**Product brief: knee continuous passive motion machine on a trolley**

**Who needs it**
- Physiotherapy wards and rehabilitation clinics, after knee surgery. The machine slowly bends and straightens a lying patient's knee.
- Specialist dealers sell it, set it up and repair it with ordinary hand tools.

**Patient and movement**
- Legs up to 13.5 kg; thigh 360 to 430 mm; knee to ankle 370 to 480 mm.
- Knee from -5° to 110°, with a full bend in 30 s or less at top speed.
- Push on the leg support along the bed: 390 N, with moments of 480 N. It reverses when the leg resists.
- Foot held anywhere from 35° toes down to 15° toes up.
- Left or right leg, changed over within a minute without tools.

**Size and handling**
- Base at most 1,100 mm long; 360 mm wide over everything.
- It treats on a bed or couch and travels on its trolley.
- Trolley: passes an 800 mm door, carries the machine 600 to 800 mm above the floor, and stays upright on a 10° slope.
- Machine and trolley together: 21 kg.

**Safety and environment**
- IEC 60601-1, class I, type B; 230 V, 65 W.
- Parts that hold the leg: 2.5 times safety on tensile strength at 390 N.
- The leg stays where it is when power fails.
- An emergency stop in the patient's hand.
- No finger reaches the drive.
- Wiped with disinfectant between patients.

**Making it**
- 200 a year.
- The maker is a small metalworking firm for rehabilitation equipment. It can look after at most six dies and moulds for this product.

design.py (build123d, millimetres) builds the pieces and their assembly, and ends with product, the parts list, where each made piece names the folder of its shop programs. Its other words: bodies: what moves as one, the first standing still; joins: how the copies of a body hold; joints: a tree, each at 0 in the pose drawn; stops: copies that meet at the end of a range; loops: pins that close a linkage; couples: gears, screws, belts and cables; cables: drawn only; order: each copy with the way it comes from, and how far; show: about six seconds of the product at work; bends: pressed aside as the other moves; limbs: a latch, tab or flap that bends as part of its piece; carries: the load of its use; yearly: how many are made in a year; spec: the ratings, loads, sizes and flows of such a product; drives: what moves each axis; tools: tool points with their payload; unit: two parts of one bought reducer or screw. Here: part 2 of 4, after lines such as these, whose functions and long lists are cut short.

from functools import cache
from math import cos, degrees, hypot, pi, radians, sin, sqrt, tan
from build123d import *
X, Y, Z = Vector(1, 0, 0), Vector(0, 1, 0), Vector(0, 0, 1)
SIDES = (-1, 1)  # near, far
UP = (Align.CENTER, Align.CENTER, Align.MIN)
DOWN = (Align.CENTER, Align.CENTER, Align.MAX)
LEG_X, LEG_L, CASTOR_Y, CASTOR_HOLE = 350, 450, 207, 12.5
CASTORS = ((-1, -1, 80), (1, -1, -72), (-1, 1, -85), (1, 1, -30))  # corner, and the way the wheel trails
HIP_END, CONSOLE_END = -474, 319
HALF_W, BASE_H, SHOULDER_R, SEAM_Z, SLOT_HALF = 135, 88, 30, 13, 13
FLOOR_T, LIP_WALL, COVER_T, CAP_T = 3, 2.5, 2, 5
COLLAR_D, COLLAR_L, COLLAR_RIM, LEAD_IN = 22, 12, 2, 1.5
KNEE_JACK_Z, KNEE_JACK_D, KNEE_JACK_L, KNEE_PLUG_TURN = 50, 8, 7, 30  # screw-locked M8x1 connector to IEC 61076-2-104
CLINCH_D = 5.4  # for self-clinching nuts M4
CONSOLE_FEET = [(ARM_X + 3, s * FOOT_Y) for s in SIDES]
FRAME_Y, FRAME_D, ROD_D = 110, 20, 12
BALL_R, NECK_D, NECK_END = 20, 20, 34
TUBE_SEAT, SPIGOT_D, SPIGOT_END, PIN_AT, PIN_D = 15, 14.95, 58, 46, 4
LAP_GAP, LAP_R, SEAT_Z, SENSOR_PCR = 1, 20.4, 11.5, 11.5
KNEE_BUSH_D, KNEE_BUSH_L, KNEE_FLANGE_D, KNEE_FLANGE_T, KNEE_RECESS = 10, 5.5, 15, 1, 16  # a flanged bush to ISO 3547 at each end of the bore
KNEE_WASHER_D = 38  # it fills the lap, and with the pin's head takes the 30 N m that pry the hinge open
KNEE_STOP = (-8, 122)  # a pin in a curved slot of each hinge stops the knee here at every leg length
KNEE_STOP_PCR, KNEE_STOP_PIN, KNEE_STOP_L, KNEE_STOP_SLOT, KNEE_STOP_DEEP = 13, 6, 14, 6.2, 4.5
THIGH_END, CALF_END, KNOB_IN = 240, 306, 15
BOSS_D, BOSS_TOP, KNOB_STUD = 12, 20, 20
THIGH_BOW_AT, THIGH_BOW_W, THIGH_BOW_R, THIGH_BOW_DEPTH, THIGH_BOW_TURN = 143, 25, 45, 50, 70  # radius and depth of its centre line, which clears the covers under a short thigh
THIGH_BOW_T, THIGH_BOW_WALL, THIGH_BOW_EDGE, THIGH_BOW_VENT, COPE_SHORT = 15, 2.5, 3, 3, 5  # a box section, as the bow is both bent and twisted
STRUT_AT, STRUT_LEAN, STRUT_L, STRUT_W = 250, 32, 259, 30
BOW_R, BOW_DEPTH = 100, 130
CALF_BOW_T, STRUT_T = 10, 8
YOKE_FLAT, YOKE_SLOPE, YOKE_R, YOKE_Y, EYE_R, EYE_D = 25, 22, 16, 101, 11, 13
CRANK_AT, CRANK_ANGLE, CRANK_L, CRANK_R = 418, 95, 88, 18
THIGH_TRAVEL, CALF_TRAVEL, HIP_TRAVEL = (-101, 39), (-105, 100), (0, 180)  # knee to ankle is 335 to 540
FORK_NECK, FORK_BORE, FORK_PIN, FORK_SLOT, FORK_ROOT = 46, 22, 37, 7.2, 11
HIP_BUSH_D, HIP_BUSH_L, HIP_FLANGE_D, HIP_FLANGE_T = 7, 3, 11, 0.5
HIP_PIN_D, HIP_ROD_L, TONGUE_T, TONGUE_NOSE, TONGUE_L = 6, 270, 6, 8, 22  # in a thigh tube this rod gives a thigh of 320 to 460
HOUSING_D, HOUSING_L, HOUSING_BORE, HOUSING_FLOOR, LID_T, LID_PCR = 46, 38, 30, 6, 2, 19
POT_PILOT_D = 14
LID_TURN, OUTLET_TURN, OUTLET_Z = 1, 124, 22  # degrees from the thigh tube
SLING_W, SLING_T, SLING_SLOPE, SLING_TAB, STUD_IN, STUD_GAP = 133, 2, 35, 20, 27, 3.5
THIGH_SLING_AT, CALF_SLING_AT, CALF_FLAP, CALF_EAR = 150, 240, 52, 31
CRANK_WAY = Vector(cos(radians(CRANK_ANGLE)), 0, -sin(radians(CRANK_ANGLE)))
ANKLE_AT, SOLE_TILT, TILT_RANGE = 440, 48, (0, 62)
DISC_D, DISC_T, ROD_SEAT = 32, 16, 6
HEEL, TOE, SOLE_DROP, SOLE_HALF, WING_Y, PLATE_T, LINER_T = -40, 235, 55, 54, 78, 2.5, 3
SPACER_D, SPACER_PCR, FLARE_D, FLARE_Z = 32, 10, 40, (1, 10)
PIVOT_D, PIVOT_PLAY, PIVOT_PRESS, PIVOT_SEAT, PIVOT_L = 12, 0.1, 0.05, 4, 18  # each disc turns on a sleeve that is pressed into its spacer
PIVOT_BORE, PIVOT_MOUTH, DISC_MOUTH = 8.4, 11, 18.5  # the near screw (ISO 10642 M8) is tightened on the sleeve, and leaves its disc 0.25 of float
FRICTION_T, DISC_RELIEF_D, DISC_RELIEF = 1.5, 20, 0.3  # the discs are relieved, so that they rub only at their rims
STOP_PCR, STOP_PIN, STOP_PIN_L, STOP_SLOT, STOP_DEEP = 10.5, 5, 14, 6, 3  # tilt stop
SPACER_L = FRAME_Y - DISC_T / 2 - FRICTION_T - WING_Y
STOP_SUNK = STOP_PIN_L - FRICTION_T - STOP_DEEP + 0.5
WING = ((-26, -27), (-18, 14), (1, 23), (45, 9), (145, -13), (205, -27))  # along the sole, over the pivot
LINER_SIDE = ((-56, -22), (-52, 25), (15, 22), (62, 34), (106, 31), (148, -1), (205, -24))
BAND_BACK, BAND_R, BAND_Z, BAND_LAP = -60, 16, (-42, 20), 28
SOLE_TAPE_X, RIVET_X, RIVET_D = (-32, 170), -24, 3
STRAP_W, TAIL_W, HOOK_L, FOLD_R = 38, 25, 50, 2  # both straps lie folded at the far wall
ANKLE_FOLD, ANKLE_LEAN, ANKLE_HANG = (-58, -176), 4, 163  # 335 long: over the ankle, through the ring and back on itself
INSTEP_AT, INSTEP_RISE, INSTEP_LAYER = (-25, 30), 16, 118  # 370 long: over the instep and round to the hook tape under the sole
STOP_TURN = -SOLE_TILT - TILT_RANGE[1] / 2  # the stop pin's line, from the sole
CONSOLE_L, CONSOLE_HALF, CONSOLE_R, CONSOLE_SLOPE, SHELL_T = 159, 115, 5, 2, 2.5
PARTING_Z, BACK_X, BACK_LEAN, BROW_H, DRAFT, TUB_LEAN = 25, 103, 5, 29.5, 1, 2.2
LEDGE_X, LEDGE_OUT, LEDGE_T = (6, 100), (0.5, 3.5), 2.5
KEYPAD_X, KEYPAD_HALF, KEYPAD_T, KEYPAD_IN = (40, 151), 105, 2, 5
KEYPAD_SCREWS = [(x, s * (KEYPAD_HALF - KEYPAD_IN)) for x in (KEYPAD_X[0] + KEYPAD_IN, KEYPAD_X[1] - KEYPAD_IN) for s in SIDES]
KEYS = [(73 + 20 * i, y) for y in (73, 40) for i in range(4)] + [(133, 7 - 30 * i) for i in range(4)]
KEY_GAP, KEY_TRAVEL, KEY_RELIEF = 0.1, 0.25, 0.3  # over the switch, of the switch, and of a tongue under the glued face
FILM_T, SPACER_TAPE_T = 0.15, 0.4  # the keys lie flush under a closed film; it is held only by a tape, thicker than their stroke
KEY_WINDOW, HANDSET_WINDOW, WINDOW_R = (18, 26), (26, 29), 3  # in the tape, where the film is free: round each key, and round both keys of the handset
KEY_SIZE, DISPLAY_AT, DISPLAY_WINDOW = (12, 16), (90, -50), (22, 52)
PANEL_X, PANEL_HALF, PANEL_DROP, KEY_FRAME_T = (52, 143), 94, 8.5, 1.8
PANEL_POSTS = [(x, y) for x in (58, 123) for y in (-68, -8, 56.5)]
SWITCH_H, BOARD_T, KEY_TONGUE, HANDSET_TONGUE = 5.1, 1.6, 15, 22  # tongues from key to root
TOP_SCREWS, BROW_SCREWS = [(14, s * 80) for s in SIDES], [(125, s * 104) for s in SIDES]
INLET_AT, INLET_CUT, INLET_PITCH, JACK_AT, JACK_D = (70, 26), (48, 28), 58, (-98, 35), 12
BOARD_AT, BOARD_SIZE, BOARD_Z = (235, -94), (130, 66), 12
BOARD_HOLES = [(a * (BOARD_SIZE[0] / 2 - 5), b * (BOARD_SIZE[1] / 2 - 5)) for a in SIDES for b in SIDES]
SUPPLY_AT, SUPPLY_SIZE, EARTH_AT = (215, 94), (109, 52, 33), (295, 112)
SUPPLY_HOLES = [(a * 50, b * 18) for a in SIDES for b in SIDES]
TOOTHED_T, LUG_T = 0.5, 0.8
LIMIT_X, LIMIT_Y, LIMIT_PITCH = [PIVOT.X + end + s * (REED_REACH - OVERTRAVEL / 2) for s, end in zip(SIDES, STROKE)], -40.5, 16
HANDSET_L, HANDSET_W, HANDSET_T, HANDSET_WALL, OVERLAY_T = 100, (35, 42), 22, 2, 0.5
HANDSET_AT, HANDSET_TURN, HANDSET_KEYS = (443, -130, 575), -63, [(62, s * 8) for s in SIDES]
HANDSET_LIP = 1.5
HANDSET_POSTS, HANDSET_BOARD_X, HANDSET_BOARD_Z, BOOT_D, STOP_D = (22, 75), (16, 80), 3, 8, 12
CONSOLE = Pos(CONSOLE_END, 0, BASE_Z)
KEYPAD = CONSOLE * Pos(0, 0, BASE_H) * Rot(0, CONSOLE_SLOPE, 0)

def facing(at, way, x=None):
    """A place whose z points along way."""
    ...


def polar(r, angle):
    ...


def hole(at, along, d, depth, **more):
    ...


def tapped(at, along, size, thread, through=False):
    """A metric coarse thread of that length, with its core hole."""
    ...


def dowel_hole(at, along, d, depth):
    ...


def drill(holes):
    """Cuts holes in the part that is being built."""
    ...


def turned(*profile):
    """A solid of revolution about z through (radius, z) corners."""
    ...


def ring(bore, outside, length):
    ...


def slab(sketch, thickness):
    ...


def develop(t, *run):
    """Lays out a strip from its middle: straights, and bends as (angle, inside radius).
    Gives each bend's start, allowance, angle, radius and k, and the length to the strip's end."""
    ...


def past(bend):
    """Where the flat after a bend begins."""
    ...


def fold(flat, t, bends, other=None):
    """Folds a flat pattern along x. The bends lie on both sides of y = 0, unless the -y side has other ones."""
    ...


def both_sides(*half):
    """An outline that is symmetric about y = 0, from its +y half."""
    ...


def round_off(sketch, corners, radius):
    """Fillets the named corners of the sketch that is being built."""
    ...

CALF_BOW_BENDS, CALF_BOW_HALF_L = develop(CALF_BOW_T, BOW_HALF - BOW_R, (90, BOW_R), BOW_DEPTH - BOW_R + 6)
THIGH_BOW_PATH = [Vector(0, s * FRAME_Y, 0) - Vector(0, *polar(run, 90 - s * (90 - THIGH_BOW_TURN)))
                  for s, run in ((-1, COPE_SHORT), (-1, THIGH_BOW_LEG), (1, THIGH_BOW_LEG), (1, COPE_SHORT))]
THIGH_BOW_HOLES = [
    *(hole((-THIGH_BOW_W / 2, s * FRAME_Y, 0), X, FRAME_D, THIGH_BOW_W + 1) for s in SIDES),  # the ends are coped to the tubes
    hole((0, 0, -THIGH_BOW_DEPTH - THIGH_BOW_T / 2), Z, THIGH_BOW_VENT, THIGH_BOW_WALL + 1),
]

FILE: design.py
def make_thigh_bow():
    start, corner = THIGH_BOW_PATH[:2]
    with BuildPart() as part:
        with BuildLine() as path:
            FilletPolyline(*THIGH_BOW_PATH, radius=THIGH_BOW_R)
        with BuildSketch(Plane(start, x_dir=X, z_dir=corner - start)):
            RectangleRounded(THIGH_BOW_W, THIGH_BOW_T, THIGH_BOW_EDGE)
            RectangleRounded(THIGH_BOW_W - 2 * THIGH_BOW_WALL, THIGH_BOW_T - 2 * THIGH_BOW_WALL, THIGH_BOW_EDGE - THIGH_BOW_WALL, mode=Mode.SUBTRACT)
        sweep(path=path.wire())
        drill(THIGH_BOW_HOLES)
    return part.part


def calf_bow_flat():
    slant = STRUT_W / 2 * tan(radians(STRUT_LEAN))  # its ends follow the calf tubes
    with BuildSketch() as flat:
        Polygon(*both_sides((STRUT_W / 2, CALF_BOW_HALF_L - slant), (-STRUT_W / 2, CALF_BOW_HALF_L + slant)), align=None)
        fillet(flat.vertices(), 2)
    return flat.sketch


def make_calf_bow():
    return fold(calf_bow_flat(), CALF_BOW_T, CALF_BOW_BENDS)


YOKE_TOP = BOW_DEPTH + CALF_BOW_T
YOKE_DROP = STRUT_L - YOKE_TOP
YOKE_WING = (YOKE_Y - YOKE_FLAT - YOKE_R) / cos(radians(YOKE_SLOPE))
YOKE_KNEE = STRUT_T + YOKE_R + YOKE_WING * sin(radians(YOKE_SLOPE))
YOKE_BENDS, YOKE_EYE = develop(STRUT_T, YOKE_FLAT, (YOKE_SLOPE, YOKE_R), YOKE_WING, (90 - YOKE_SLOPE, YOKE_R), YOKE_DROP - YOKE_KNEE)
YOKE_HOLES = [hole((0, s * (YOKE_Y + STRUT_T), YOKE_DROP), -Y * s, EYE_D - 0.2, STRUT_T + 2, ream=EYE_D) for s in SIDES]


def strut_yoke_flat():
    w, knee = STRUT_W / 2, past(YOKE_BENDS[1]) + 2
    with BuildSketch() as flat:
        Polygon(*both_sides((w, knee), (EYE_R, YOKE_EYE), (-EYE_R, YOKE_EYE), (-w, knee)), align=None)
        with Locations(*[(0, s * YOKE_EYE) for s in SIDES]):
            Circle(EYE_R)
    return flat.sketch


def make_strut_yoke():
    with BuildPart() as part:
        add(fold(strut_yoke_flat(), STRUT_T, YOKE_BENDS))
        drill(YOKE_HOLES)
    return part.part


def ball_blank(*neck):
    """A ball with a neck along x, through (x, radius) corners from the ball outward."""
    root = (sqrt(BALL_R**2 - neck[0][1] ** 2), neck[0][1])
    with BuildPart() as part:
        with BuildSketch():
            with BuildLine():
                ThreePointArc((-BALL_R, 0), (0, BALL_R), root)
                Polyline(root, *neck, (neck[-1][0], 0), (-BALL_R, 0))
            make_face()
        revolve(axis=Axis.X)
    return part.part


KNEE_NECK = ((NECK_END - 1, NECK_D / 2), (NECK_END, NECK_D / 2 - 1), (NECK_END, SPIGOT_D / 2), (SPIGOT_END - 1, SPIGOT_D / 2), (SPIGOT_END, SPIGOT_D / 2 - 1))
SPIGOT_HOLE = hole((PIN_AT, 0, -SPIGOT_D / 2), Z, PIN_D, SPIGOT_D + 1)
KNEE_BUSH_Z = SEAT_Z - KNEE_FLANGE_T
KNEE_BORE = hole((0, 0, LAP_GAP / 2), Z, KNEE_BUSH_D - 0.2, BALL_R + 1, ream=KNEE_BUSH_D)
PIN_HEAD, PIN_HEAD_D, PIN_HEAD_T, PIN_SHOULDER_D, PIN_SHOULDER_L, PIN_THREAD = SEAT_Z + 0.1, 13, 3.1, 8, 16, 9  # DIN 923
PIN_SEAT = PIN_SHOULDER_L - PIN_HEAD  # the shoulder reaches so far past the middle, into the calf hub
KNEE_STOP_TURNS = [s * sum(KNEE_STOP) / 2 for s in SIDES]
KNEE_STOP_AT = [polar(KNEE_STOP_PCR, turn) for turn in KNEE_STOP_TURNS]
KNEE_STOP_SUNK = KNEE_STOP_L - LAP_GAP - KNEE_STOP_DEEP + 0.5
KNEE_SWEEP = (KNEE_STOP[1] - KNEE_STOP[0]) / 2 - degrees((KNEE_STOP_SLOT - KNEE_STOP_PIN) / 2 / KNEE_STOP_PCR)
KNEE_HOLES = {
    "calf": [SPIGOT_HOLE, tapped((0, 0, PIN_SEAT), Z, 6, PIN_THREAD + 1.5)],
    "thigh": [SPIGOT_HOLE, KNEE_BORE, dowel_hole((*KNEE_STOP_AT[1], LAP_GAP / 2), Z, KNEE_STOP_PIN, KNEE_STOP_SUNK + 0.5)],
    "sensor": [SPIGOT_HOLE, KNEE_BORE, dowel_hole((*KNEE_STOP_AT[0], LAP_GAP / 2), Z, KNEE_STOP_PIN, SEAT_Z + 1),
               *(tapped((s * SENSOR_PCR, 0, SEAT_Z), -Z, 3, 8) for s in SIDES)],
}


def knee_half(kind):
    """One half of a lapped knee hinge about z."""
    with BuildPart() as part:
        add(ball_blank(*KNEE_NECK))
        with Locations((0, 0, LAP_GAP / 2)):
            Cylinder(LAP_R, 2 * BALL_R, align=DOWN, mode=Mode.SUBTRACT)
        if kind == "calf":
            Cylinder(PIN_SHOULDER_D / 2, PIN_SEAT, align=UP, mode=Mode.SUBTRACT)
            with BuildSketch(Plane.XY.offset(LAP_GAP / 2)):
                with BuildLine(mode=Mode.PRIVATE) as run:
                    CenterArc((0, 0), KNEE_STOP_PCR, 180 - KNEE_SWEEP, 2 * KNEE_SWEEP)
                SlotArc(run.edge(), KNEE_STOP_SLOT)
            extrude(amount=KNEE_STOP_DEEP, dir=Z, mode=Mode.SUBTRACT)
        else:
            with Locations((0, 0, KNEE_BUSH_Z)):
                Cylinder(KNEE_RECESS / 2, BALL_R, align=UP, mode=Mode.SUBTRACT)
        if kind == "sensor":
            with Locations((0, 0, SEAT_Z)):
                Cylinder(BALL_R, BALL_R, align=UP, mode=Mode.SUBTRACT)
        drill(KNEE_HOLES[kind])
    return part.part


def make_calf_hub():
    return knee_half("calf")


def make_thigh_hub():
    return knee_half("thigh")


def make_sensor_hub():
    return knee_half("sensor")


def make_knee_bush():
    bore, r, flange, end = PIN_SHOULDER_D / 2 + 0.03, KNEE_BUSH_D / 2, KNEE_FLANGE_D / 2, KNEE_BUSH_L - KNEE_FLANGE_T
    return turned((bore, -KNEE_FLANGE_T), (flange, -KNEE_FLANGE_T), (flange, 0), (r, 0), (r, end - 0.6), (r - 0.2, end), (bore, end))


def knee_washer_flat():  # the inner bush's flange centres it and the stop pin keys it
    with BuildSketch() as flat:
        Circle(KNEE_WASHER_D / 2)
        Circle(KNEE_FLANGE_D / 2 + 0.25, mode=Mode.SUBTRACT)
        with Locations((KNEE_STOP_PCR, 0)):
            Circle(KNEE_STOP_PIN / 2 + 0.2, mode=Mode.SUBTRACT)
    return flat.sketch


def make_knee_washer():
    return slab(knee_washer_flat(), LAP_GAP)


PIN_TIP, PIN_TOP = -PIN_SEAT - PIN_THREAD, PIN_HEAD + PIN_HEAD_T
KNEE_PIN = ((2.4, PIN_TIP), (3, PIN_TIP + 0.6), (3, -PIN_SEAT), (PIN_SHOULDER_D / 2, -PIN_SEAT), (PIN_SHOULDER_D / 2, PIN_HEAD), (PIN_HEAD_D / 2, PIN_HEAD), (PIN_HEAD_D / 2, PIN_TOP))
STUB_D, STUB_FLAT, STUB_Z, PIN_AF, RELIEF_D, RELIEF_W = 6, 1.5, (17, 24), 10, 4.6, 2  # 6 mm D shaft, 4.5 over the flat


def make_knee_pin():
    """DIN 923 slotted shoulder screw, M6 with an 8 x 16 shoulder."""
    with BuildPart() as part:
        add(turned((0, PIN_TIP), *KNEE_PIN, (0, PIN_TOP)))
        with Locations((0, 0, PIN_TOP)):
            Box(1.6, 14, 1.6, align=DOWN, mode=Mode.SUBTRACT)
    return part.part


def make_sensor_pin():  # the near knee pin, whose D shaft turns the potentiometer
    r, end = STUB_D / 2, STUB_Z[1]
    with BuildPart() as part:
        add(turned((0, PIN_TIP), *KNEE_PIN, (r, PIN_TOP), (r, end - 0.5), (r - 0.5, end), (0, end)))
        with Locations((0, 0, -PIN_SEAT - RELIEF_W)):
            add(ring(RELIEF_D, PIN_SHOULDER_D, RELIEF_W), mode=Mode.SUBTRACT)
        with Locations(*[(0, s * PIN_AF, PIN_HEAD) for s in SIDES]):
            Box(PIN_HEAD_D, PIN_AF, PIN_HEAD_T, align=UP, mode=Mode.SUBTRACT)
        with Locations((0, STUB_FLAT + r, STUB_Z[0])):
            Box(STUB_D, STUB_D, end, align=UP, mode=Mode.SUBTRACT)
    return part.part


HOUSING = ((POT_PILOT_D / 2, 0), (16.5, 0), (HOUSING_D / 2, 4), (HOUSING_D / 2, HOUSING_L), (HOUSING_BORE / 2, HOUSING_L),
           (HOUSING_BORE / 2, HOUSING_FLOOR), (POT_PILOT_D / 2, HOUSING_FLOOR))
LID_HOLES = [polar(LID_PCR, LID_TURN + 120 * i) for i in (0, -1, 1)]
OUTLET = facing((*polar(HOUSING_D / 2, OUTLET_TURN), OUTLET_Z), (*polar(1, OUTLET_TURN), 0))
HOUSING_HOLES = [
    *(hole((s * SENSOR_PCR, 0, 0), Z, 3.4, HOUSING_FLOOR + 1) for s in SIDES),
    *(tapped((x, y, HOUSING_L), -Z, 3, 7.5) for x, y in LID_HOLES),
    hole(OUTLET.position, (*polar(-1, OUTLET_TURN), 0), 4, 10),
]


def make_sensor_housing():
    with BuildPart() as part:
        add(turned(*HOUSING))
        drill(HOUSING_HOLES)
    return part.part


def sensor_lid_flat():
    with BuildSketch() as flat:
        Circle(HOUSING_D / 2)
        with Locations(*LID_HOLES):
            Circle(1.7, mode=Mode.SUBTRACT)
    return flat.sketch


def make_sensor_lid():
    return slab(sensor_lid_flat(), LID_T)


POT_FLANGE_D, POT_FLANGE_T, POT_ROTOR_D, POT_ROTOR_L = 19, 1.5, 9, 8


def make_knee_potentiometer():  # it is turned in its clamps to read 1.5 V with the leg straight
    bore, pilot, flange, floor = POT_ROTOR_D / 2 + 0.03, POT_PILOT_D / 2 - 0.03, POT_FLANGE_D / 2, STUB_Z[0] + POT_ROTOR_L + 0.1 - SEAT_Z - HOUSING_FLOOR
    return turned((bore, -1.5), (pilot, -1.5), (pilot, 0), (flange, 0), (flange, POT_FLANGE_T), (7.75, POT_FLANGE_T), (7.75, 12), (0, 12), (0, floor), (bore, floor))


def make_potentiometer_shaft():  # a leaf spring in its D bore takes up the play
    with BuildPart() as part:
        with BuildSketch(Plane.XY.offset(STUB_Z[0])):
            Circle(POT_ROTOR_D / 2)
            Circle(STUB_D / 2, mode=Mode.SUBTRACT)
            with Locations((0, (STUB_FLAT + STUB_D / 2) / 2)):
                Rectangle(STUB_D, STUB_D / 2 - STUB_FLAT)
        extrude(amount=POT_ROTOR_L)
    return part.part


def make_sensor_clamp():
    with BuildPart() as part:
        add(ring(3.2, 6.6, 2 * POT_FLANGE_T))
        with Locations((-SENSOR_PCR, 0, 0)):
            Cylinder(POT_FLANGE_D / 2 + 0.1, POT_FLANGE_T, align=UP, mode=Mode.SUBTRACT)
    return part.part


# ================================================================ hip linkage
FORK_OUTLINE = ((31, 13), (34, 10), (FORK_NECK - 1, 10), (FORK_NECK, 9))
FORK_BORE_D = ROD_D + 0.1
FORK_HOLES = [
    hole((FORK_NECK, 0, 0), -X, FORK_BORE_D, FORK_BORE),
    hole((FORK_PIN, 0, 10), -Z, PIN_D, 21),
    dowel_hole((0, 0, BALL_R), -Z, HIP_PIN_D, 2 * BALL_R + 2),
]


def make_hip_fork():
    with BuildPart() as part:
        add(ball_blank(*FORK_OUTLINE))
        with Locations((FORK_ROOT, 0, 0)):
            Box(3 * BALL_R, 3 * BALL_R, FORK_SLOT, align=(Align.MAX, Align.CENTER, Align.CENTER), mode=Mode.SUBTRACT)
        drill(FORK_HOLES)
    return part.part


HIP_ROD_HOLES = [hole((0, TONGUE_T / 2, 0), -Y, HIP_BUSH_D - 0.2, TONGUE_T + 2, ream=HIP_BUSH_D)]


def make_hip_rod():
    with BuildPart() as part:
        with BuildSketch(Plane.YZ.offset(-TONGUE_NOSE)):
            Circle(ROD_D / 2)
        extrude(amount=HIP_ROD_L)
        chamfer(part.faces().sort_by(Axis.X)[-1].edges(), LEAD_IN)
        with Locations(*[(TONGUE_L, s * (TONGUE_T + ROD_D) / 2, 0) for s in SIDES]):
            Box(2 * TONGUE_L, ROD_D, 2 * ROD_D, align=(Align.MAX, Align.CENTER, Align.CENTER), mode=Mode.SUBTRACT)
        drill(HIP_ROD_HOLES)
    return part.part


def make_hip_bush():  # its flange is the thrust washer
    bore, r, flange, end = HIP_PIN_D / 2 + 0.03, HIP_BUSH_D / 2, HIP_FLANGE_D / 2, HIP_FLANGE_T - HIP_BUSH_L
    return turned((bore, end), (r, end), (r, 0), (flange, 0), (flange, HIP_FLANGE_T), (bore, HIP_FLANGE_T))


THIGH_ROD_LONG, THIGH_ROD_SHORT = CRANK_AT - SPIGOT_END + THIGH_TRAVEL[0], CRANK_L - FORK_NECK + FORK_BORE
THIGH_ROD_HOLES = [hole(CRANK_WAY * (CRANK_L - FORK_PIN) + Y * (ROD_D / 2), -Y, PIN_D, ROD_D + 1)]


def make_thigh_rod():
    with BuildPart() as part:
        with BuildLine() as path:
            FilletPolyline(X * THIGH_ROD_LONG, (0, 0, 0), CRANK_WAY * THIGH_ROD_SHORT, radius=CRANK_R)
        with BuildSketch(Plane.YZ.offset(THIGH_ROD_LONG)):
            Circle(ROD_D / 2)
        sweep(path=path.wire())
        chamfer(part.faces().filter_by(GeomType.PLANE).edges(), LEAD_IN)
        drill(THIGH_ROD_HOLES)
    return part.part


def lobed_knob(d, stud):
    """40 across; the origin is the stud's tip."""
    with BuildPart() as part:
        with BuildSketch(Plane.XY.offset(stud + 10)) as head:
            Circle(20)
            with PolarLocations(33.3, 6):
                Circle(15, mode=Mode.SUBTRACT)
            fillet(head.vertices(), 4)
        extrude(amount=12)
        add(turned((0, 0), (21, 0), (21, stud + 18), (16, stud + 21.5), (8, stud + 21.9), (7.5, stud + 21), (0, stud + 21)), mode=Mode.INTERSECT)
        add(turned((0, 0), (0.4 * d, 0), (d / 2, 0.1 * d), (d / 2, stud), (8, stud), (9, stud + 7), (14, stud + 10), (0, stud + 10)))
    return part.part


# ================================================================ slings
WRAP_R, TUCK_R = FRAME_D / 2 + 0.05, 3
SLOPE_SIN, SLOPE_COS = sin(radians(SLING_SLOPE)), cos(radians(SLING_SLOPE))
TUCK_AT = WRAP_R / tan(radians(SLING_SLOPE / 2)) - STUD_GAP / SLOPE_SIN  # where the flap turns down, a press stud's height under the sling
TUCK_SET = (TUCK_R + SLING_T) * tan(radians(SLING_SLOPE / 2))
SLING_STRAIGHT = TUCK_AT + STUD_GAP * tan(radians(SLING_SLOPE / 2)) + TUCK_SET + SLING_TAB
SLING_FLAT = 10
SLING_R = (FRAME_Y - SLING_FLAT - WRAP_R * SLOPE_SIN - SLING_STRAIGHT * SLOPE_COS) / SLOPE_SIN
SLING_SAG = SLING_R * (1 - SLOPE_COS) + SLING_STRAIGHT * SLOPE_SIN - WRAP_R * SLOPE_COS
SLING_BENDS, SLING_HALF_L = develop(SLING_T, SLING_FLAT, (SLING_SLOPE, SLING_R - SLING_T), SLING_STRAIGHT, (-180 - SLING_SLOPE, WRAP_R),
                                    TUCK_AT - TUCK_SET, (SLING_SLOPE, TUCK_R), SLING_TAB)
STUD_RUN = SLING_STRAIGHT - SLING_TAB / 2  # down the sling from the tube
THIGH_STUDS = (-SLING_W / 2 + STUD_IN + 4, SLING_W / 2 - STUD_IN)
CALF_STUDS = (-SLING_W / 2 + STUD_IN,)
FLAP_END = 540  # degrees round the tube that lie past the end of a flap


def wrapped(angle):
    """The place on the flat that lies so far round the tube, from its top outward."""
    start, width, turn, *_ = SLING_BENDS[1]
    return start + width * (SLING_SLOPE + angle) / -turn


def sling_flat(studs, cuts):
    """Each cut lies between two places along the tube and two angles round it."""
    with BuildSketch() as flat:
        RectangleRounded(SLING_W, 2 * SLING_HALF_L, 5)
        for s in SIDES:
            for x0, x1, a0, a1 in cuts:
                with Locations(((x0 + x1) / 2, s * wrapped((a0 + a1) / 2))):
                    Rectangle(x1 - x0, wrapped(a1) - wrapped(a0), mode=Mode.SUBTRACT)
            with Locations(*[(x, s * y) for x in studs for y in (SLING_BENDS[1][0] - STUD_RUN, SLING_HALF_L - SLING_TAB / 2)]):
                Circle(2.1, mode=Mode.SUBTRACT)
    return flat.sketch


def thigh_sling_flat():
    bow = THIGH_SLING_AT - THIGH_BOW_AT
    return sling_flat(THIGH_STUDS, [(bow - THIGH_BOW_W / 2 - 0.2, bow + THIGH_BOW_W / 2 + 0.2, 55, FLAP_END)])


def calf_sling_flat():
    """Buttoned round the tubes on the knee's side of the strut; on the foot's side an ear hooks over each clamp boss."""
    boss, ear, r = CALF_END - KNOB_IN - CALF_SLING_AT, SLING_W / 2 - CALF_EAR, BOSS_D / 2 + 0.5
    return sling_flat(CALF_STUDS, [(CALF_FLAP - SLING_W / 2, ear, 45, FLAP_END), (ear, SLING_W, 90, FLAP_END), (boss - r, boss + r, -50, 43)])


def make_thigh_sling():
    return fold(thigh_sling_flat(), SLING_T, SLING_BENDS)


def make_calf_sling():
    return fold(calf_sling_flat(), SLING_T, SLING_BENDS)


def stud_place(x, side):
    """On the outside of a sling's flap, z outward and x down the sling."""
    out, down = Vector(0, side * SLOPE_SIN, -SLOPE_COS), Vector(0, -side * SLOPE_COS, -SLOPE_SIN)
    return facing(Vector(x, side * FRAME_Y, 0) - out * (WRAP_R - STUD_GAP - SLING_T) + down * STUD_RUN, out, down)


def make_stud_cap():
    return turned((0, 2), (4, 1.7), (6.5, 0.7), (6.5, 0), (2, 0), (2, -SLING_T - 0.8), (0, -SLING_T - 0.8))


def make_stud_socket():
    return turned((2, 0), (6.5, 0), (6.5, 0.6 - STUD_GAP), (4.5, 0.6 - STUD_GAP), (4.5, -2.1), (4.8, -1.8), (4.8, -0.8), (2, -0.8))


def make_stud_ball():
    return turned((2, -STUD_GAP), (6.5, -STUD_GAP), (6.5, 0.6 - STUD_GAP), (4.5, 0.6 - STUD_GAP), (4.5, -2.1), (4.8, -1.8), (4.2, -1), (2, -1))


def make_stud_eyelet():
    return turned((1.4, -0.6), (6, -0.6), (6.5, 0), (2, 0), (2, SLING_T + 1.5), (1.4, SLING_T + 1.5))


# ================================================================ foot support
FOOT_ROD_L = ANKLE_AT - DISC_D / 2 + ROD_SEAT - SPIGOT_END + CALF_TRAVEL[0]
STOP_SWEEP = TILT_RANGE[1] / 2 - degrees((STOP_SLOT - STOP_PIN) / 2 / STOP_PCR)
DISC_HOLES = [hole((0, 0, DISC_T / 2), -Z, PIVOT_D - 0.2, DISC_T + 2, ream=PIVOT_D, countersink=DISC_MOUTH)]
PIVOT_FOOT = SPACER_L - PIVOT_SEAT
PIVOT_HEAD = PIVOT_FOOT + PIVOT_L + 1.12 * 8 - PIVOT_MOUTH / 2  # the top of the near screw, over its spacer's inner face
SPACER_THREAD = tapped((0, 0, PIVOT_FOOT), -Z, 8, PIVOT_FOOT, True)
SPACER_OUTSIDE = ((FLARE_D / 2, 0), (FLARE_D / 2, FLARE_Z[0]), (SPACER_D / 2, FLARE_Z[1]), (SPACER_D / 2, SPACER_L - 0.5), (SPACER_D / 2 - 0.5, SPACER_L))
SPACER_SEAT = ((PIVOT_D / 2 + 0.3, SPACER_L), (PIVOT_D / 2, SPACER_L - 0.3), (PIVOT_D / 2, PIVOT_FOOT))
SPACER_HOLES = [
    *(tapped((0, s * SPACER_PCR, 0), Z, 4, 9) for s in SIDES),
    dowel_hole((STOP_PCR, 0, SPACER_L), -Z, STOP_PIN, STOP_SUNK + 0.5),
]


def make_foot_rod():
    with BuildPart() as part:
        Cylinder(ROD_D / 2, FOOT_ROD_L, align=UP)
        chamfer(part.faces().sort_by(Axis.Z)[-1].edges(), LEAD_IN)
    return part.part


def make_pivot_disc():
    with BuildPart() as part:
        Cylinder(DISC_D / 2, DISC_T)
        chamfer(part.edges().filter_by(GeomType.CIRCLE), 0.5)
        with BuildSketch(Plane.XY.offset(-DISC_T / 2)):
            with BuildLine(mode=Mode.PRIVATE) as run:
                CenterArc((0, 0), STOP_PCR, -STOP_SWEEP, 2 * STOP_SWEEP)
            SlotArc(run.edge(), STOP_SLOT)
        extrude(amount=STOP_DEEP, dir=Z, mode=Mode.SUBTRACT)
        with Locations((0, 0, -DISC_T / 2)):
            Cylinder(DISC_RELIEF_D / 2, DISC_RELIEF, align=UP, mode=Mode.SUBTRACT)
        drill(DISC_HOLES)
        with Locations(facing((ROD_SEAT - DISC_D / 2, 0, 0), -X)):
            Cylinder(ROD_D / 2, ROD_SEAT, align=UP, mode=Mode.SUBTRACT)
    return part.part


def make_foot_spacer():
    with BuildPart() as part:
        add(turned((0, 0), *SPACER_OUTSIDE, *SPACER_SEAT, (0, PIVOT_FOOT)))
        drill([SPACER_THREAD, *SPACER_HOLES])
    return part.part


JOURNAL_R, PRESS_R = (PIVOT_D - PIVOT_PLAY) / 2, (PIVOT_D + PIVOT_PRESS) / 2
PIVOT_OUTSIDE = ((PRESS_R - 0.4, 0), (PRESS_R, 0.4), (PRESS_R, PIVOT_SEAT - 0.3), (JOURNAL_R, PIVOT_SEAT), (JOURNAL_R, PIVOT_L - 0.3), (JOURNAL_R - 0.2, PIVOT_L))
PIVOT_SINK = ((PIVOT_MOUTH / 2, PIVOT_L), (PIVOT_BORE / 2, PIVOT_L - (PIVOT_MOUTH - PIVOT_BORE) / 2))


def make_pivot_sleeve():
    return turned((PIVOT_BORE / 2, 0), *PIVOT_OUTSIDE, *PIVOT_SINK)


def friction_disc_flat():  # the sleeve centres it and the stop pin keys it to the spacer
    with BuildSketch() as flat:
        Circle(SPACER_D / 2)
        Circle(PIVOT_D / 2 + 0.1, mode=Mode.SUBTRACT)
        with Locations((STOP_PCR, 0)):
            Circle(STOP_PIN / 2 + 0.2, mode=Mode.SUBTRACT)
    return flat.sketch


def make_friction_disc():
    return slab(friction_disc_flat(), FRICTION_T)


FOOT_R = 8
FACET = (WING_Y - SOLE_HALF - FOOT_R - PLATE_T) * sqrt(2)
WING_ROOT = WING_Y - SOLE_HALF - SOLE_DROP  # where the wings stand upright, under the pivot
PLATE_BENDS, _ = develop(PLATE_T, SOLE_HALF, (45, FOOT_R), FACET, (45, FOOT_R), 0)
LINER_BENDS, _ = develop(LINER_T, SOLE_HALF, (45, FOOT_R - LINER_T), FACET, (45, FOOT_R - LINER_T), 0)
SPACER_SCREWS = [polar(s * SPACER_PCR, STOP_TURN + 90) for s in SIDES]


def upright(bends, points):
    """Points of a wing, on the flat."""
    return [(x, past(bends[1]) + z - WING_ROOT) for x, z in points]


def trough_flat(bends, side, front, toe, screw_d, rivet_d, soft):
    sole, rim, root = past(bends[0]), bends[1][0], past(bends[1])
    wing = upright(bends, side)
    with BuildSketch() as flat:
        Polygon(*both_sides((toe, sole + 6), (toe - 12, rim - 5), (side[-1][0], rim), (side[-1][0], root), *reversed(wing), (front, root), (front, rim), (HEEL, sole + 1)), align=None)
        round_off(flat, both_sides(*wing[1:-1]), soft)
        with Locations(*both_sides(*upright(bends, SPACER_SCREWS))):
            Circle(screw_d / 2, mode=Mode.SUBTRACT)
        with Locations((RIVET_X, 0)):
            Circle(rivet_d / 2, mode=Mode.SUBTRACT)
    return flat.sketch


def foot_plate_flat():
    return trough_flat(PLATE_BENDS, WING, WING[0][0] - 3, TOE, 4.5, RIVET_D + 0.1, 14)


def foot_liner_flat():
    return trough_flat(LINER_BENDS, LINER_SIDE, HEEL, TOE + 3, 9, 2 * RIVET_D, 20)


def make_foot_plate():
    return fold(foot_plate_flat(), PLATE_T, PLATE_BENDS)


def make_foot_liner():
    return fold(foot_liner_flat(), LINER_T, LINER_BENDS)


LINER_IN = WING_Y - PLATE_T - LINER_T
BAND_BENDS, BAND_HALF_L = develop(LINER_T, LINER_IN - LINER_T - BAND_R, (90, BAND_R), BAND_LAP)


def heel_band_flat():
    leg = past(BAND_BENDS[0])
    with BuildSketch() as flat:
        Polygon(*both_sides((BAND_Z[1], BAND_HALF_L), (WING_ROOT + 2, BAND_HALF_L), (WING_ROOT + 2, leg + 2.5), (BAND_Z[0], leg + 0.5)), align=None)
    return flat.sketch


def make_heel_band():
    return fold(heel_band_flat(), LINER_T, BAND_BENDS)


ANKLE_BENDS, ANKLE_HALF_L = develop(SLING_T, 0.05, (90, FOLD_R), ANKLE_HANG)
INSTEP_UP, INSTEP_HALF_L = develop(SLING_T, INSTEP_LAYER / 2, (180, FOLD_R), INSTEP_LAYER)
INSTEP_DOWN, _ = develop(SLING_T, INSTEP_LAYER / 2, (-180, FOLD_R), INSTEP_LAYER)


def ankle_strap_flat():
    """A wide half that lies on the ankle, and a tail that passes the ring."""
    leg = past(ANKLE_BENDS[0])
    edge = [(TAIL_W / 2, -ANKLE_HALF_L), (TAIL_W / 2, leg + 1), (STRAP_W / 2, leg + 8), (STRAP_W / 2, ANKLE_HALF_L)]
    with BuildSketch() as flat:
        Polygon(*edge, *((-x, y) for x, y in reversed(edge)), align=None)
        round_off(flat, [(s * x, y) for x, y in (edge[0], edge[-1]) for s in SIDES], 3)
    return flat.sketch


def make_ankle_strap():
    return fold(ankle_strap_flat(), SLING_T, ANKLE_BENDS)


def strap_hook_flat():
    with BuildSketch() as flat:
        RectangleRounded(TAIL_W, HOOK_L, 3)
    return flat.sketch


def make_strap_hook():
    return slab(strap_hook_flat(), SLING_T)


def instep_strap_flat():
    with BuildSketch() as flat:
        RectangleRounded(STRAP_W, 2 * INSTEP_HALF_L, 6)
    return flat.sketch


def make_instep_strap():
    return fold(instep_strap_flat(), SLING_T, INSTEP_UP, INSTEP_DOWN)


def sole_tape_flat():  # a rivet keeps its heel end from peeling
    with BuildSketch() as flat:
        with Locations((sum(SOLE_TAPE_X) / 2, 0)):
            RectangleRounded(SOLE_TAPE_X[1] - SOLE_TAPE_X[0], STRAP_W, 3)
        with Locations((RIVET_X, 0)):
            Circle(RIVET_D / 2 + 0.05, mode=Mode.SUBTRACT)
    return flat.sketch


def make_sole_tape():
    return slab(sole_tape_flat(), SLING_T)


RING_D, RING_L, RING_AT, TAB_T = 2.5, 22, (-35, -15), 1
RING_W = TAIL_W + 1 + RING_D
TAB_BENDS, TAB_HALF_L = develop(TAB_T, 0.05, (90, RING_D / 2 + 0.05), 1, (-90, TAB_T), 3)
TAB_RISE = RING_D / 2 + 1.05 + 3 * TAB_T


def make_strap_ring():
    with BuildPart() as part:
        with BuildSketch():
            RectangleRounded(RING_L + RING_D, RING_W + RING_D, 4)
            RectangleRounded(RING_L - RING_D, RING_W - RING_D, 4 - RING_D, mode=Mode.SUBTRACT)
        extrude(amount=RING_D / 2, both=True)
        fillet(part.edges().filter_by(Plane.XY), 1.2)
    return part.part


def ring_tab_flat():
    with BuildSketch() as flat:
        Rectangle(RING_W - 6, 2 * TAB_HALF_L)
    return flat.sketch


def make_ring_tab():
    return fold(ring_tab_flat(), TAB_T, TAB_BENDS)


# ================================================================ console
REACH = 60  # the skins run on past the open end of the console
TO_KEYPAD = KEYPAD.inverse() * CONSOLE


def console_half(x):
    return HALF_W + (CONSOLE_HALF - HALF_W) * x / CONSOLE_L


def brow_z(x):
    """The top of the shelf under the keypad's overhang."""
    return BASE_H - BROW_H / cos(radians(CONSOLE_SLOPE)) - x * tan(radians(CONSOLE_SLOPE))


def back_line(inset, drop):
    """Where the leaning back wall meets the shelf."""
    lean, x0 = tan(radians(BACK_LEAN)), BACK_X - inset / cos(radians(BACK_LEAN))
    x = (x0 + lean * (brow_z(0) - drop)) / (1 + lean * tan(radians(CONSOLE_SLOPE)))
    return (lambda z: (x0 + lean * z, z)), (x, brow_z(x) - drop)


def across(*outline):
    """A prism across the console through (x, z) corners."""
    with BuildPart() as part:
        with BuildSketch(Plane.XZ):
            Polygon(*outline, align=None)
        extrude(amount=250, both=True)
    return part.part


def body_side(lean, level=0):
    """What lies beyond the console's open end, which touches the body at that level and has draft from there."""
    return across((-200, -150), *(((z - level) * tan(radians(lean)), z) for z in (-150, 200)), (-200, 200))

@cache
def under_parting():
    wall, corner = back_line(SHELL_T, 0)
    return across((-200, -100), (300, -100), (300, brow_z(300)), corner, wall(PARTING_Z), (-200, PARTING_Z))


@cache
def top_skin(inset):
    lean, sections = tan(radians(DRAFT)), []
    for x in (-REACH, CONSOLE_L + 3):
        w, r = console_half(x) - inset, SHOULDER_R + (CONSOLE_R - SHOULDER_R) * x / CONSOLE_L - inset
        with BuildSketch(Plane.YZ.offset(x)) as section:
            top = [(s * (w - SHOULDER_R * lean), -inset) for s in (1, -1)]
            Polygon(*top, (-w - 60 * lean, -BASE_H - 2), (w + 60 * lean, -BASE_H - 2), align=None)
            round_off(section, top, r)
        sections.append(section.sketch.face())
    with BuildPart() as part:
        loft(sections, ruled=True)
        end, nose = CONSOLE_L - inset, 2 if inset else 3
        add(across((-200, -100), (end + 70 * lean, -100), (end - (BROW_H - inset - nose) * lean, -inset - nose), (end - 3 * nose, nose - inset), (-200, 5)), mode=Mode.INTERSECT)
    return part.part


def make_console_top():
    """About the keypad's plane, square to which the mould opens."""
    with BuildPart() as part:
        add(top_skin(0))
        add(top_skin(SHELL_T), mode=Mode.SUBTRACT)
        add(under_parting().moved(TO_KEYPAD), mode=Mode.SUBTRACT)
        add(body_side(-DRAFT, BASE_H).moved(TO_KEYPAD), mode=Mode.SUBTRACT)
        with Locations(*[(x, y, -1) for x, y in KEYPAD_SCREWS]):
            Cone(2.9, 3.1, 8, align=DOWN)
        with Locations(*[(x, y, -1) for x, y in BROW_SCREWS]):
            Cone(2.9, 3.2, BROW_H - 1, align=DOWN)
        with Locations(*KEYPAD_SCREWS):
            Cylinder(1.15, 30, mode=Mode.SUBTRACT)
        with Locations(*[(x, y, -BROW_H) for x, y in BROW_SCREWS]):
            Cylinder(1.15, 9, align=UP, mode=Mode.SUBTRACT)
        with Locations(*TOP_SCREWS):
            Cylinder(2.3, 20, mode=Mode.SUBTRACT)
        with BuildSketch():
            with Locations((sum(PANEL_X) / 2, 0)):
                RectangleRounded(PANEL_X[1] - PANEL_X[0] + 2, 2 * PANEL_HALF + 2, 6)
        extrude(amount=SHELL_T + 0.5, both=True, mode=Mode.SUBTRACT)
    return part.part


@cache
def tub_skin(inset):
    lean, sections = tan(radians(DRAFT)), []
    for x in (-REACH, CONSOLE_L + 3):
        w = console_half(x) - inset
        with BuildSketch(Plane.YZ.offset(x)) as section:
            low = [(s * (w - 0.8), inset) for s in SIDES]
            Polygon(*low, (w - 0.8 + 70 * lean, 70), (0.8 - w - 70 * lean, 70), align=None)
            round_off(section, low, 4 - inset)
        sections.append(section.sketch.face())
    wall, corner = back_line(inset, SHELL_T - inset)
    end = CONSOLE_L - 1.2
    shelf = [wall(80)] if inset else [corner, (end, brow_z(end) - SHELL_T), (end + 0.6, 80)]
    with BuildPart() as part:
        loft(sections, ruled=True)
        add(across((-200, -5), wall(-5), *shelf, (-200, 80)), mode=Mode.INTERSECT)
        if not inset:
            with BuildSketch(Plane.XY.offset(PARTING_Z)):
                Polygon(*both_sides(*[(x, console_half(x) + out) for x, out in zip(LEDGE_X[::-1], LEDGE_OUT[::-1])]), align=None)
            extrude(amount=-LEDGE_T)  # a ledge along each side, under the seam
    return part.part


def back_openings(reach):
    """Openings for the mains inlet and the handset socket, drawn along x through the back wall."""
    lean = radians(BACK_LEAN)
    with BuildPart() as part:
        with BuildSketch(Plane.YZ.offset(BACK_X - 8)):
            with Locations((INLET_AT[0], INLET_AT[1] * cos(lean) + 0.1)):
                RectangleRounded(INLET_CUT[0] + 0.6, INLET_CUT[1] + 0.8, 1)
                with GridLocations(INLET_PITCH, 0, 2, 1):
                    Circle(1.8)
            with Locations((JACK_AT[0], JACK_AT[1] * cos(lean) + 0.1)):
                Circle(JACK_D / 2 + 0.3)
        extrude(amount=reach)
    return part.part


def make_console_tub():
    with BuildPart() as part:
        add(tub_skin(0))
        add(tub_skin(SHELL_T), mode=Mode.SUBTRACT)
        add(under_parting(), mode=Mode.INTERSECT)
        add(body_side(TUB_LEAN), mode=Mode.SUBTRACT)
        add(back_openings(16), mode=Mode.SUBTRACT)
        with Locations(*[(x - CONSOLE_END, y) for x, y in CONSOLE_FEET]):
            Cylinder(2.3, 10, mode=Mode.SUBTRACT)
        with Locations(*[TO_KEYPAD.inverse() * Pos(x, y, -BROW_H) * Rot(0, -CONSOLE_SLOPE, 0) for x, y in BROW_SCREWS]):
            Cylinder(1.75, 10, mode=Mode.SUBTRACT)
        with Locations((70, 0, 0)):
            with GridLocations(8, 130, 5, 2):
                Box(2.5, 30, 10, mode=Mode.SUBTRACT)  # vents
    return part.part


def keypad_film_flat():
    with BuildSketch() as flat:
        with Locations((sum(KEYPAD_X) / 2, 0)):
            RectangleRounded(KEYPAD_X[1] - KEYPAD_X[0], 2 * KEYPAD_HALF, 3)
        with Locations(*KEYPAD_SCREWS):
            Circle(1.7, mode=Mode.SUBTRACT)
    return flat.sketch


def make_keypad_film():
    return slab(keypad_film_flat(), FILM_T)


def keypad_tape_flat():
    with BuildSketch() as flat:
        add(keypad_film_flat())
        with Locations(*KEYS):
            RectangleRounded(*KEY_WINDOW, WINDOW_R, mode=Mode.SUBTRACT)
        with Locations(DISPLAY_AT):
            RectangleRounded(*DISPLAY_WINDOW, 1.5, mode=Mode.SUBTRACT)
    return flat.sketch


def make_keypad_tape():
    return slab(keypad_tape_flat(), SPACER_TAPE_T)


def keypad_plate_flat():
    with BuildSketch() as flat:
        add(keypad_film_flat())
        with Locations(*KEYS):
            RectangleRounded(KEY_SIZE[0] + 0.8, KEY_SIZE[1] + 0.8, 2.4, mode=Mode.SUBTRACT)
        with Locations(DISPLAY_AT):
            RectangleRounded(*DISPLAY_WINDOW, 1.5, mode=Mode.SUBTRACT)
    return flat.sketch


def make_keypad_plate():
    return slab(keypad_plate_flat(), KEYPAD_T)


def panel_outline():
    with BuildSketch() as outline:
        with Locations((sum(PANEL_X) / 2, 0)):
            RectangleRounded(PANEL_X[1] - PANEL_X[0], 2 * PANEL_HALF, 5)
    return outline.sketch


def make_key_frame():
    """Twelve keys on spring tongues, and the posts of the keypad board."""
    w, h = KEY_SIZE
    with BuildPart() as part:
        extrude(panel_outline(), KEY_FRAME_T, dir=-Z)
        with BuildSketch():
            with Locations(*[(x, y + KEY_TONGUE) for x, y in KEYS]):
                Rectangle(w + 2, KEY_TONGUE + h / 2 + 1, align=(Align.CENTER, Align.MAX))
                Rectangle(w, KEY_TONGUE + h / 2, align=(Align.CENTER, Align.MAX), mode=Mode.SUBTRACT)
            with Locations(DISPLAY_AT):
                Rectangle(DISPLAY_WINDOW[0] + 7, DISPLAY_WINDOW[1] + 7)
        extrude(amount=-KEY_FRAME_T, mode=Mode.SUBTRACT)
        with Locations(*[(x, y + KEY_TONGUE) for x, y in KEYS]):
            Box(w, KEY_TONGUE + h / 2, KEY_RELIEF, align=(Align.CENTER, Align.MAX, Align.MAX), mode=Mode.SUBTRACT)
        with BuildSketch(Plane.XY.offset(-KEY_RELIEF)):
            with Locations(*KEYS):
                RectangleRounded(w, h, 2)
        extrude(amount=KEY_RELIEF + KEYPAD_T + SPACER_TAPE_T)
        with Locations(*KEYS):
            Cylinder(1.5, PANEL_DROP - SWITCH_H - KEY_GAP, align=DOWN)
        with Locations(*PANEL_POSTS):
            Cylinder(3, PANEL_DROP, align=DOWN)
            Cylinder(1.15, PANEL_DROP, align=DOWN, mode=Mode.SUBTRACT)
    return part.part


def bare_board(outline, holes):
    with BuildPart() as part:
        extrude(outline, BOARD_T, dir=Z)
        with Locations(*holes):
            Cylinder(1.6, 4 * BOARD_T, mode=Mode.SUBTRACT)
    return part.part


def make_keypad_board():
    return bare_board(panel_outline(), PANEL_POSTS)


def control_outline():
    with BuildSketch() as outline:
        RectangleRounded(*BOARD_SIZE, 3)
    return outline.sketch


def make_control_board():
    return bare_board(control_outline(), BOARD_HOLES)


def block(length, width, height):
    with BuildPart() as part:
        Box(length, width, height, align=UP)
    return part.part


def make_display():
    return block(DISPLAY_WINDOW[0] + 5, DISPLAY_WINDOW[1] + 5, PANEL_DROP - 0.3)


def make_power_supply():
    length, width, height = SUPPLY_SIZE
    with BuildPart() as part:
        Box(length, width, 7, align=UP)
        Box(length - 22, width, height, align=UP)
        with GridLocations(length - 12, 0, 2, 1):
            Box(10, 22, 18, align=UP)  # terminals
        with Locations(*SUPPLY_HOLES):
            Cylinder(1.5, 7, align=UP, mode=Mode.SUBTRACT)
    return part.part


def make_mains_inlet():
    """IEC 60320 C14 inlet with a two-pole switch and two 5 x 20 fuses."""
    with BuildPart() as part:
        with BuildSketch():
            RectangleRounded(INLET_PITCH + 9, INLET_CUT[1] + 4, 4)
            with GridLocations(INLET_PITCH, 0, 2, 1):
                Circle(1.6, mode=Mode.SUBTRACT)
        extrude(amount=2.5)
        Box(*INLET_CUT, 24, align=DOWN)
        with Locations((11, 0, 2.5)):
            Box(24.4, 16.4, 17, align=DOWN, mode=Mode.SUBTRACT)
        with Locations((-14, 0, 2.5)):
            Box(11, 19, 3, align=UP)
    return part.part


def make_mains_connector():
    """IEC 60320 C13, angled."""
    with BuildPart() as part:
        with Locations((0, 0, 2.5)):
            Box(24.5, 16.4, 17, align=DOWN)
            Box(28, 21, 20, align=UP)
        with Locations(facing((14, 0, 13), X)):
            Cone(7, 4.5, 30, align=UP)
    return part.part


def make_mains_plug():  # CEE 7/7
    with BuildPart() as part:
        add(turned((0, 0), (4.5, 0), (6, 22), (14, 30), (18.4, 42), (18.4, 60), (0, 60)))
        with Locations(*[(s * 9.5, 0, 60) for s in SIDES]):
            Cylinder(2.4, 19, align=UP)
    return part.part


def make_handset_socket():
    r = JACK_D / 2
    return turned((0, -12), (r, -12), (r, 0), (r + 2, 0), (r + 2, 2), (4, 2), (4, -8), (0, -8))


def make_handset_plug():
    with BuildPart() as part:
        add(turned((0, -8), (4, -8), (4, 2), (7, 2), (7, 20), (0, 20)))
        with Locations(facing((8, 0, 18), -X)):
            Cylinder(7, 36, align=UP)
        with Locations(facing((-21, 0, 18), -Y)):
            Cone(4.5, 3, 36, align=UP)
    return part.part


def make_knee_socket():  # fitted from inside, with its lead
    r = KNEE_JACK_D / 2
    return turned((0, -COVER_T - 8), (r, -COVER_T - 8), (r, -COVER_T - 2), (r + 1.5, -COVER_T - 2), (r + 1.5, -COVER_T), (r, -COVER_T), (r, KNEE_JACK_L),
                  (r - 1, KNEE_JACK_L), (r - 1, 0), (0, 0))


def make_knee_plug():
    r, seat = KNEE_JACK_D / 2 - 1, KNEE_JACK_L
    with BuildPart() as part:
        add(turned((0, 0), (r, 0), (r, seat), (r + 0.8, seat), (r + 0.8, seat + 1), (r, seat + 1), (r, seat + 3.2), (4.5, seat + 3.2), (4.5, 19), (3.5, 20), (0, 20)))
        with Locations(facing((0, 0, 16), X)):
            Cone(3.5, 2.5, 14, align=UP)
    return part.part


def make_knee_plug_nut():
    r, seat = KNEE_JACK_D / 2, KNEE_JACK_L
    return turned((r, 2.5), (r + 1, 2.5), (r + 1, seat + 3), (r - 0.9, seat + 3), (r - 0.9, seat + 1), (r, seat + 1))


def make_limit_switch():
    with BuildPart() as part:
        Box(LIMIT_PITCH + 8, 13, 3.2, align=UP)
        Box(LIMIT_PITCH - 7, 13, 9, align=UP)
        with GridLocations(LIMIT_PITCH, 0, 2, 1):
            Cylinder(1.6, 10, mode=Mode.SUBTRACT)
    return part.part


def make_cable_clip():
    with BuildPart() as part:
        Box(14, 16, 12, align=UP)
        with Locations((0, 0, 6)):
            Box(14, 11, 8, mode=Mode.SUBTRACT)
    return part.part


def grommet(bore, seat, wall):
    r, s = bore / 2, seat / 2
    return turned((r, -wall - 1.5), (s, -wall - 1.5), (s + 0.7, -wall), (s, -wall), (s, 0), (s + 2, 0), (s + 1.5, 2), (r, 2))


def make_earth_lug():
    with BuildPart() as part:
        add(ring(4.3, 8, LUG_T))
        with Locations((9, 0, 0)):
            Box(12, 4, LUG_T, align=UP)
        with Locations((12, 0, 0)):
            Box(6, 4, 4, align=UP)
    return part.part


# ================================================================ handset
def handset_outline(inset):
    (narrow, wide), length = HANDSET_W, HANDSET_L
    with BuildSketch() as outline:
        Polygon(*both_sides((length - inset, wide / 2 - inset), (inset, narrow / 2 - inset)), align=None)
        fillet(outline.vertices(), max(6 - inset, 2))
    return outline.sketch


def handset_shell(side):
    half = HANDSET_T / 2
    with BuildPart() as part:
        extrude(handset_outline(0), half, dir=Z * side)
        fillet(part.faces().sort_by(Axis.Z)[-1 if side > 0 else 0].edges(), 2.5)
        extrude(handset_outline(HANDSET_WALL), half - HANDSET_WALL, dir=Z * side, mode=Mode.SUBTRACT)
        if side > 0:
            extrude(handset_outline(HANDSET_WALL / 2 - 0.1), HANDSET_LIP + 0.2, dir=Z, mode=Mode.SUBTRACT)  # rebate
        else:
            extrude(handset_outline(HANDSET_WALL / 2 + 0.1) - handset_outline(HANDSET_WALL), HANDSET_LIP, dir=Z)  # lip
        for x, d in ((0, BOOT_D), (HANDSET_L, STOP_D)):
            with Locations(facing((x, 0, 0), X)):
                Cylinder(d / 2, 8, mode=Mode.SUBTRACT)
            with Locations((x, 0, 0)):
                Box(8, d, half, align=DOWN if side > 0 else UP, mode=Mode.SUBTRACT)
    return part.part


def make_handset_front():
    half = HANDSET_T / 2
    with BuildPart() as part:
        add(handset_shell(1))
        with BuildSketch(Plane.XY.offset(half)):
            with Locations(*[(x - HANDSET_TONGUE, y) for x, y in HANDSET_KEYS]):
                Rectangle(HANDSET_TONGUE + 6, 11, align=(Align.MIN, Align.CENTER))
                Rectangle(HANDSET_TONGUE + 5, 9, align=(Align.MIN, Align.CENTER), mode=Mode.SUBTRACT)
        extrude(amount=-HANDSET_WALL, mode=Mode.SUBTRACT)  # key tongues
        with Locations(*[(x - HANDSET_TONGUE, y, half) for x, y in HANDSET_KEYS]):
            Box(HANDSET_TONGUE - 5, 9, KEY_RELIEF, align=(Align.MIN, Align.CENTER, Align.MAX), mode=Mode.SUBTRACT)
        with Locations(*[(x, y, half) for x, y in HANDSET_KEYS]):
            Box(10, 9, OVERLAY_T + SPACER_TAPE_T, align=UP)
            Cylinder(1.5, half - HANDSET_BOARD_Z - SWITCH_H - KEY_GAP, align=DOWN)
        with Locations(*[(x, 0, HANDSET_BOARD_Z) for x in HANDSET_POSTS]):
            Cylinder(3.2, half - HANDSET_BOARD_Z - 1, align=UP)
            Cylinder(1.15, half - HANDSET_BOARD_Z - 1.2, align=UP, mode=Mode.SUBTRACT)
    return part.part


def make_handset_back():
    half, seat = HANDSET_T / 2, HANDSET_BOARD_Z - BOARD_T
    with BuildPart() as part:
        add(handset_shell(-1))
        with Locations(*[(x, 0, -half) for x in HANDSET_POSTS]):
            Cylinder(4.5, half + seat, align=UP)
            Cylinder(3.1, half + seat - 2, align=UP, mode=Mode.SUBTRACT)
            Cylinder(1.6, HANDSET_T, align=UP, mode=Mode.SUBTRACT)
    return part.part


def handset_film_flat():
    with BuildSketch() as flat:
        add(handset_outline(2.5))
        Rectangle(36, 60, mode=Mode.SUBTRACT)
    return flat.sketch


def make_handset_film():
    return slab(handset_film_flat(), FILM_T)


def handset_tape_flat():
    with BuildSketch() as flat:
        add(handset_film_flat())
        with Locations((HANDSET_KEYS[0][0], 0)):
            RectangleRounded(*HANDSET_WINDOW, WINDOW_R, mode=Mode.SUBTRACT)
    return flat.sketch


def make_handset_tape():
    return slab(handset_tape_flat(), SPACER_TAPE_T)


def handset_overlay_flat():
    with BuildSketch() as flat:
        add(handset_film_flat())
        with Locations(*HANDSET_KEYS):
            Rectangle(11, 10, mode=Mode.SUBTRACT)
    return flat.sketch


def make_handset_overlay():
    return slab(handset_overlay_flat(), OVERLAY_T)


def handset_board_outline():
    with BuildSketch() as outline:
        with Locations((sum(HANDSET_BOARD_X) / 2, 0)):
            RectangleRounded(HANDSET_BOARD_X[1] - HANDSET_BOARD_X[0], 30, 2)
    return outline.sketch


def make_handset_board():
    return bare_board(handset_board_outline(), [(x, 0) for x in HANDSET_POSTS])


def make_cable_boot():
    r = BOOT_D / 2
    return turned((2.3, -HANDSET_WALL - 2), (r + 2, -HANDSET_WALL - 2), (r + 2, -HANDSET_WALL), (r, -HANDSET_WALL), (r, 0), (r + 1.5, 0), (3.2, 26), (2.3, 26))


def make_stop_button():
    r = STOP_D / 2
    return turned((0, -17), (r - 1, -17), (r - 1, -HANDSET_WALL - 2), (r + 1.5, -HANDSET_WALL - 2), (r + 1.5, -HANDSET_WALL), (r, -HANDSET_WALL), (r, 0),
                  (r + 1.5, 0), (r + 1.5, 1.5), (r - 1, 1.5), (r - 1, 5), (0, 5.5))


# ================================================================ standard parts
def screw(d, length, head, key):
    """head: its (radius, z) corners from the shank to the top; key: the socket across flats."""
    with BuildPart() as part:
        add(turned((0, -length), (0.38 * d, -length), (d / 2, 0.12 * d - length), *head, (0, head[-1][1])))
        with BuildSketch(Plane.XY.offset(head[-1][1])):
            RegularPolygon(key / 2, 6, major_radius=False)
        extrude(amount=-0.33 * d, mode=Mode.SUBTRACT)
    return part.part


@cache
def button_screw(d, length):
    return screw(d, length, ((d / 2, 0), (0.95 * d, 0), (0.95 * d, 0.08 * d), (0.86 * d, 0.22 * d), (0.66 * d, 0.42 * d), (0.39 * d, 0.55 * d)), 0.6 * d)


def cap_screw(d, length):
    return screw(d, length, ((d / 2, 0), (0.875 * d, 0), (0.875 * d, 0.9 * d), (0.79 * d, d)), 0.75 * d)


def countersunk_screw(d, length):
    return screw(d, length, ((d / 2, -0.62 * d), (1.12 * d, 0)), 0.625 * d)


def set_screw(d, length):
    return screw(d, length, ((d / 2, 0),), d / 2)


@cache
def tapping_screw(d, length):
    with BuildPart() as part:
        add(turned((0, -length), (0.1 * d, -length), (d / 2, 0.8 * d - length), (d / 2, 0), (0.95 * d, 0), (0.95 * d, 0.48 * d), (0.62 * d, 0.83 * d), (0, 0.83 * d)))
        with Locations((0, 0, 0.83 * d)):
            for turn in (0, 90):
                Box(d, 0.2 * d, 0.45 * d, rotation=(0, 0, turn), align=DOWN, mode=Mode.SUBTRACT)
    return part.part


def nut(d, flats, height):
    with BuildPart() as part:
        with BuildSketch():
            RegularPolygon(flats / 2, 6, major_radius=False)
        extrude(amount=height)
        edge = 0.06 * flats
        add(turned((d / 2, 0), (flats / 2, 0), (0.58 * flats, edge), (0.58 * flats, height - edge), (flats / 2, height), (d / 2, height)), mode=Mode.INTERSECT)
    return part.part


def make_clinch_nut():
    return turned((2, -0.9), (CLINCH_D / 2, -0.9), (CLINCH_D / 2, 0), (3.95, 0), (3.95, 2), (2, 2))


@cache
def lock_nut(d, flats, metal, height):
    with BuildPart() as part:
        add(nut(d, flats, metal))
        add(turned((d / 2, metal), (0.47 * flats, metal), (0.47 * flats, height - 0.5), (0.4 * flats, height), (d / 2, height)))
    return part.part


def make_dome_nut():
    with BuildPart() as part:
        add(nut(12, 18, 9.6))
        with Locations((0, 0, 9.6)):
            Cylinder(8.55, 5.85, align=UP)
        with Locations((0, 0, 15.45)):
            Sphere(8.55, arc_size1=0, align=UP)
        Cylinder(6, 14.4, align=UP, mode=Mode.SUBTRACT)
    return part.part


def rivet(d, grip):
    head = ((0.875 * d, 0), (0.75 * d, 0.27 * d), (0.45 * d, 0.5 * d), (0, 0.6 * d))
    return turned(*((r, -grip - z) for r, z in reversed(head)), (d / 2, -grip), (d / 2, 0), *head)


def pin(d, length):
    return turned((0, 0), (d / 2 - 0.3, 0), (d / 2, 0.6), (d / 2, length - 0.6), (d / 2 - 0.3, length), (0, length))


# ================================================================ places of repeated pieces
CASTOR_PLACES = [Pos(a * LEG_X, b * CASTOR_Y, 0) * Rot(0, 0, turn) for a, b, turn in CASTORS]
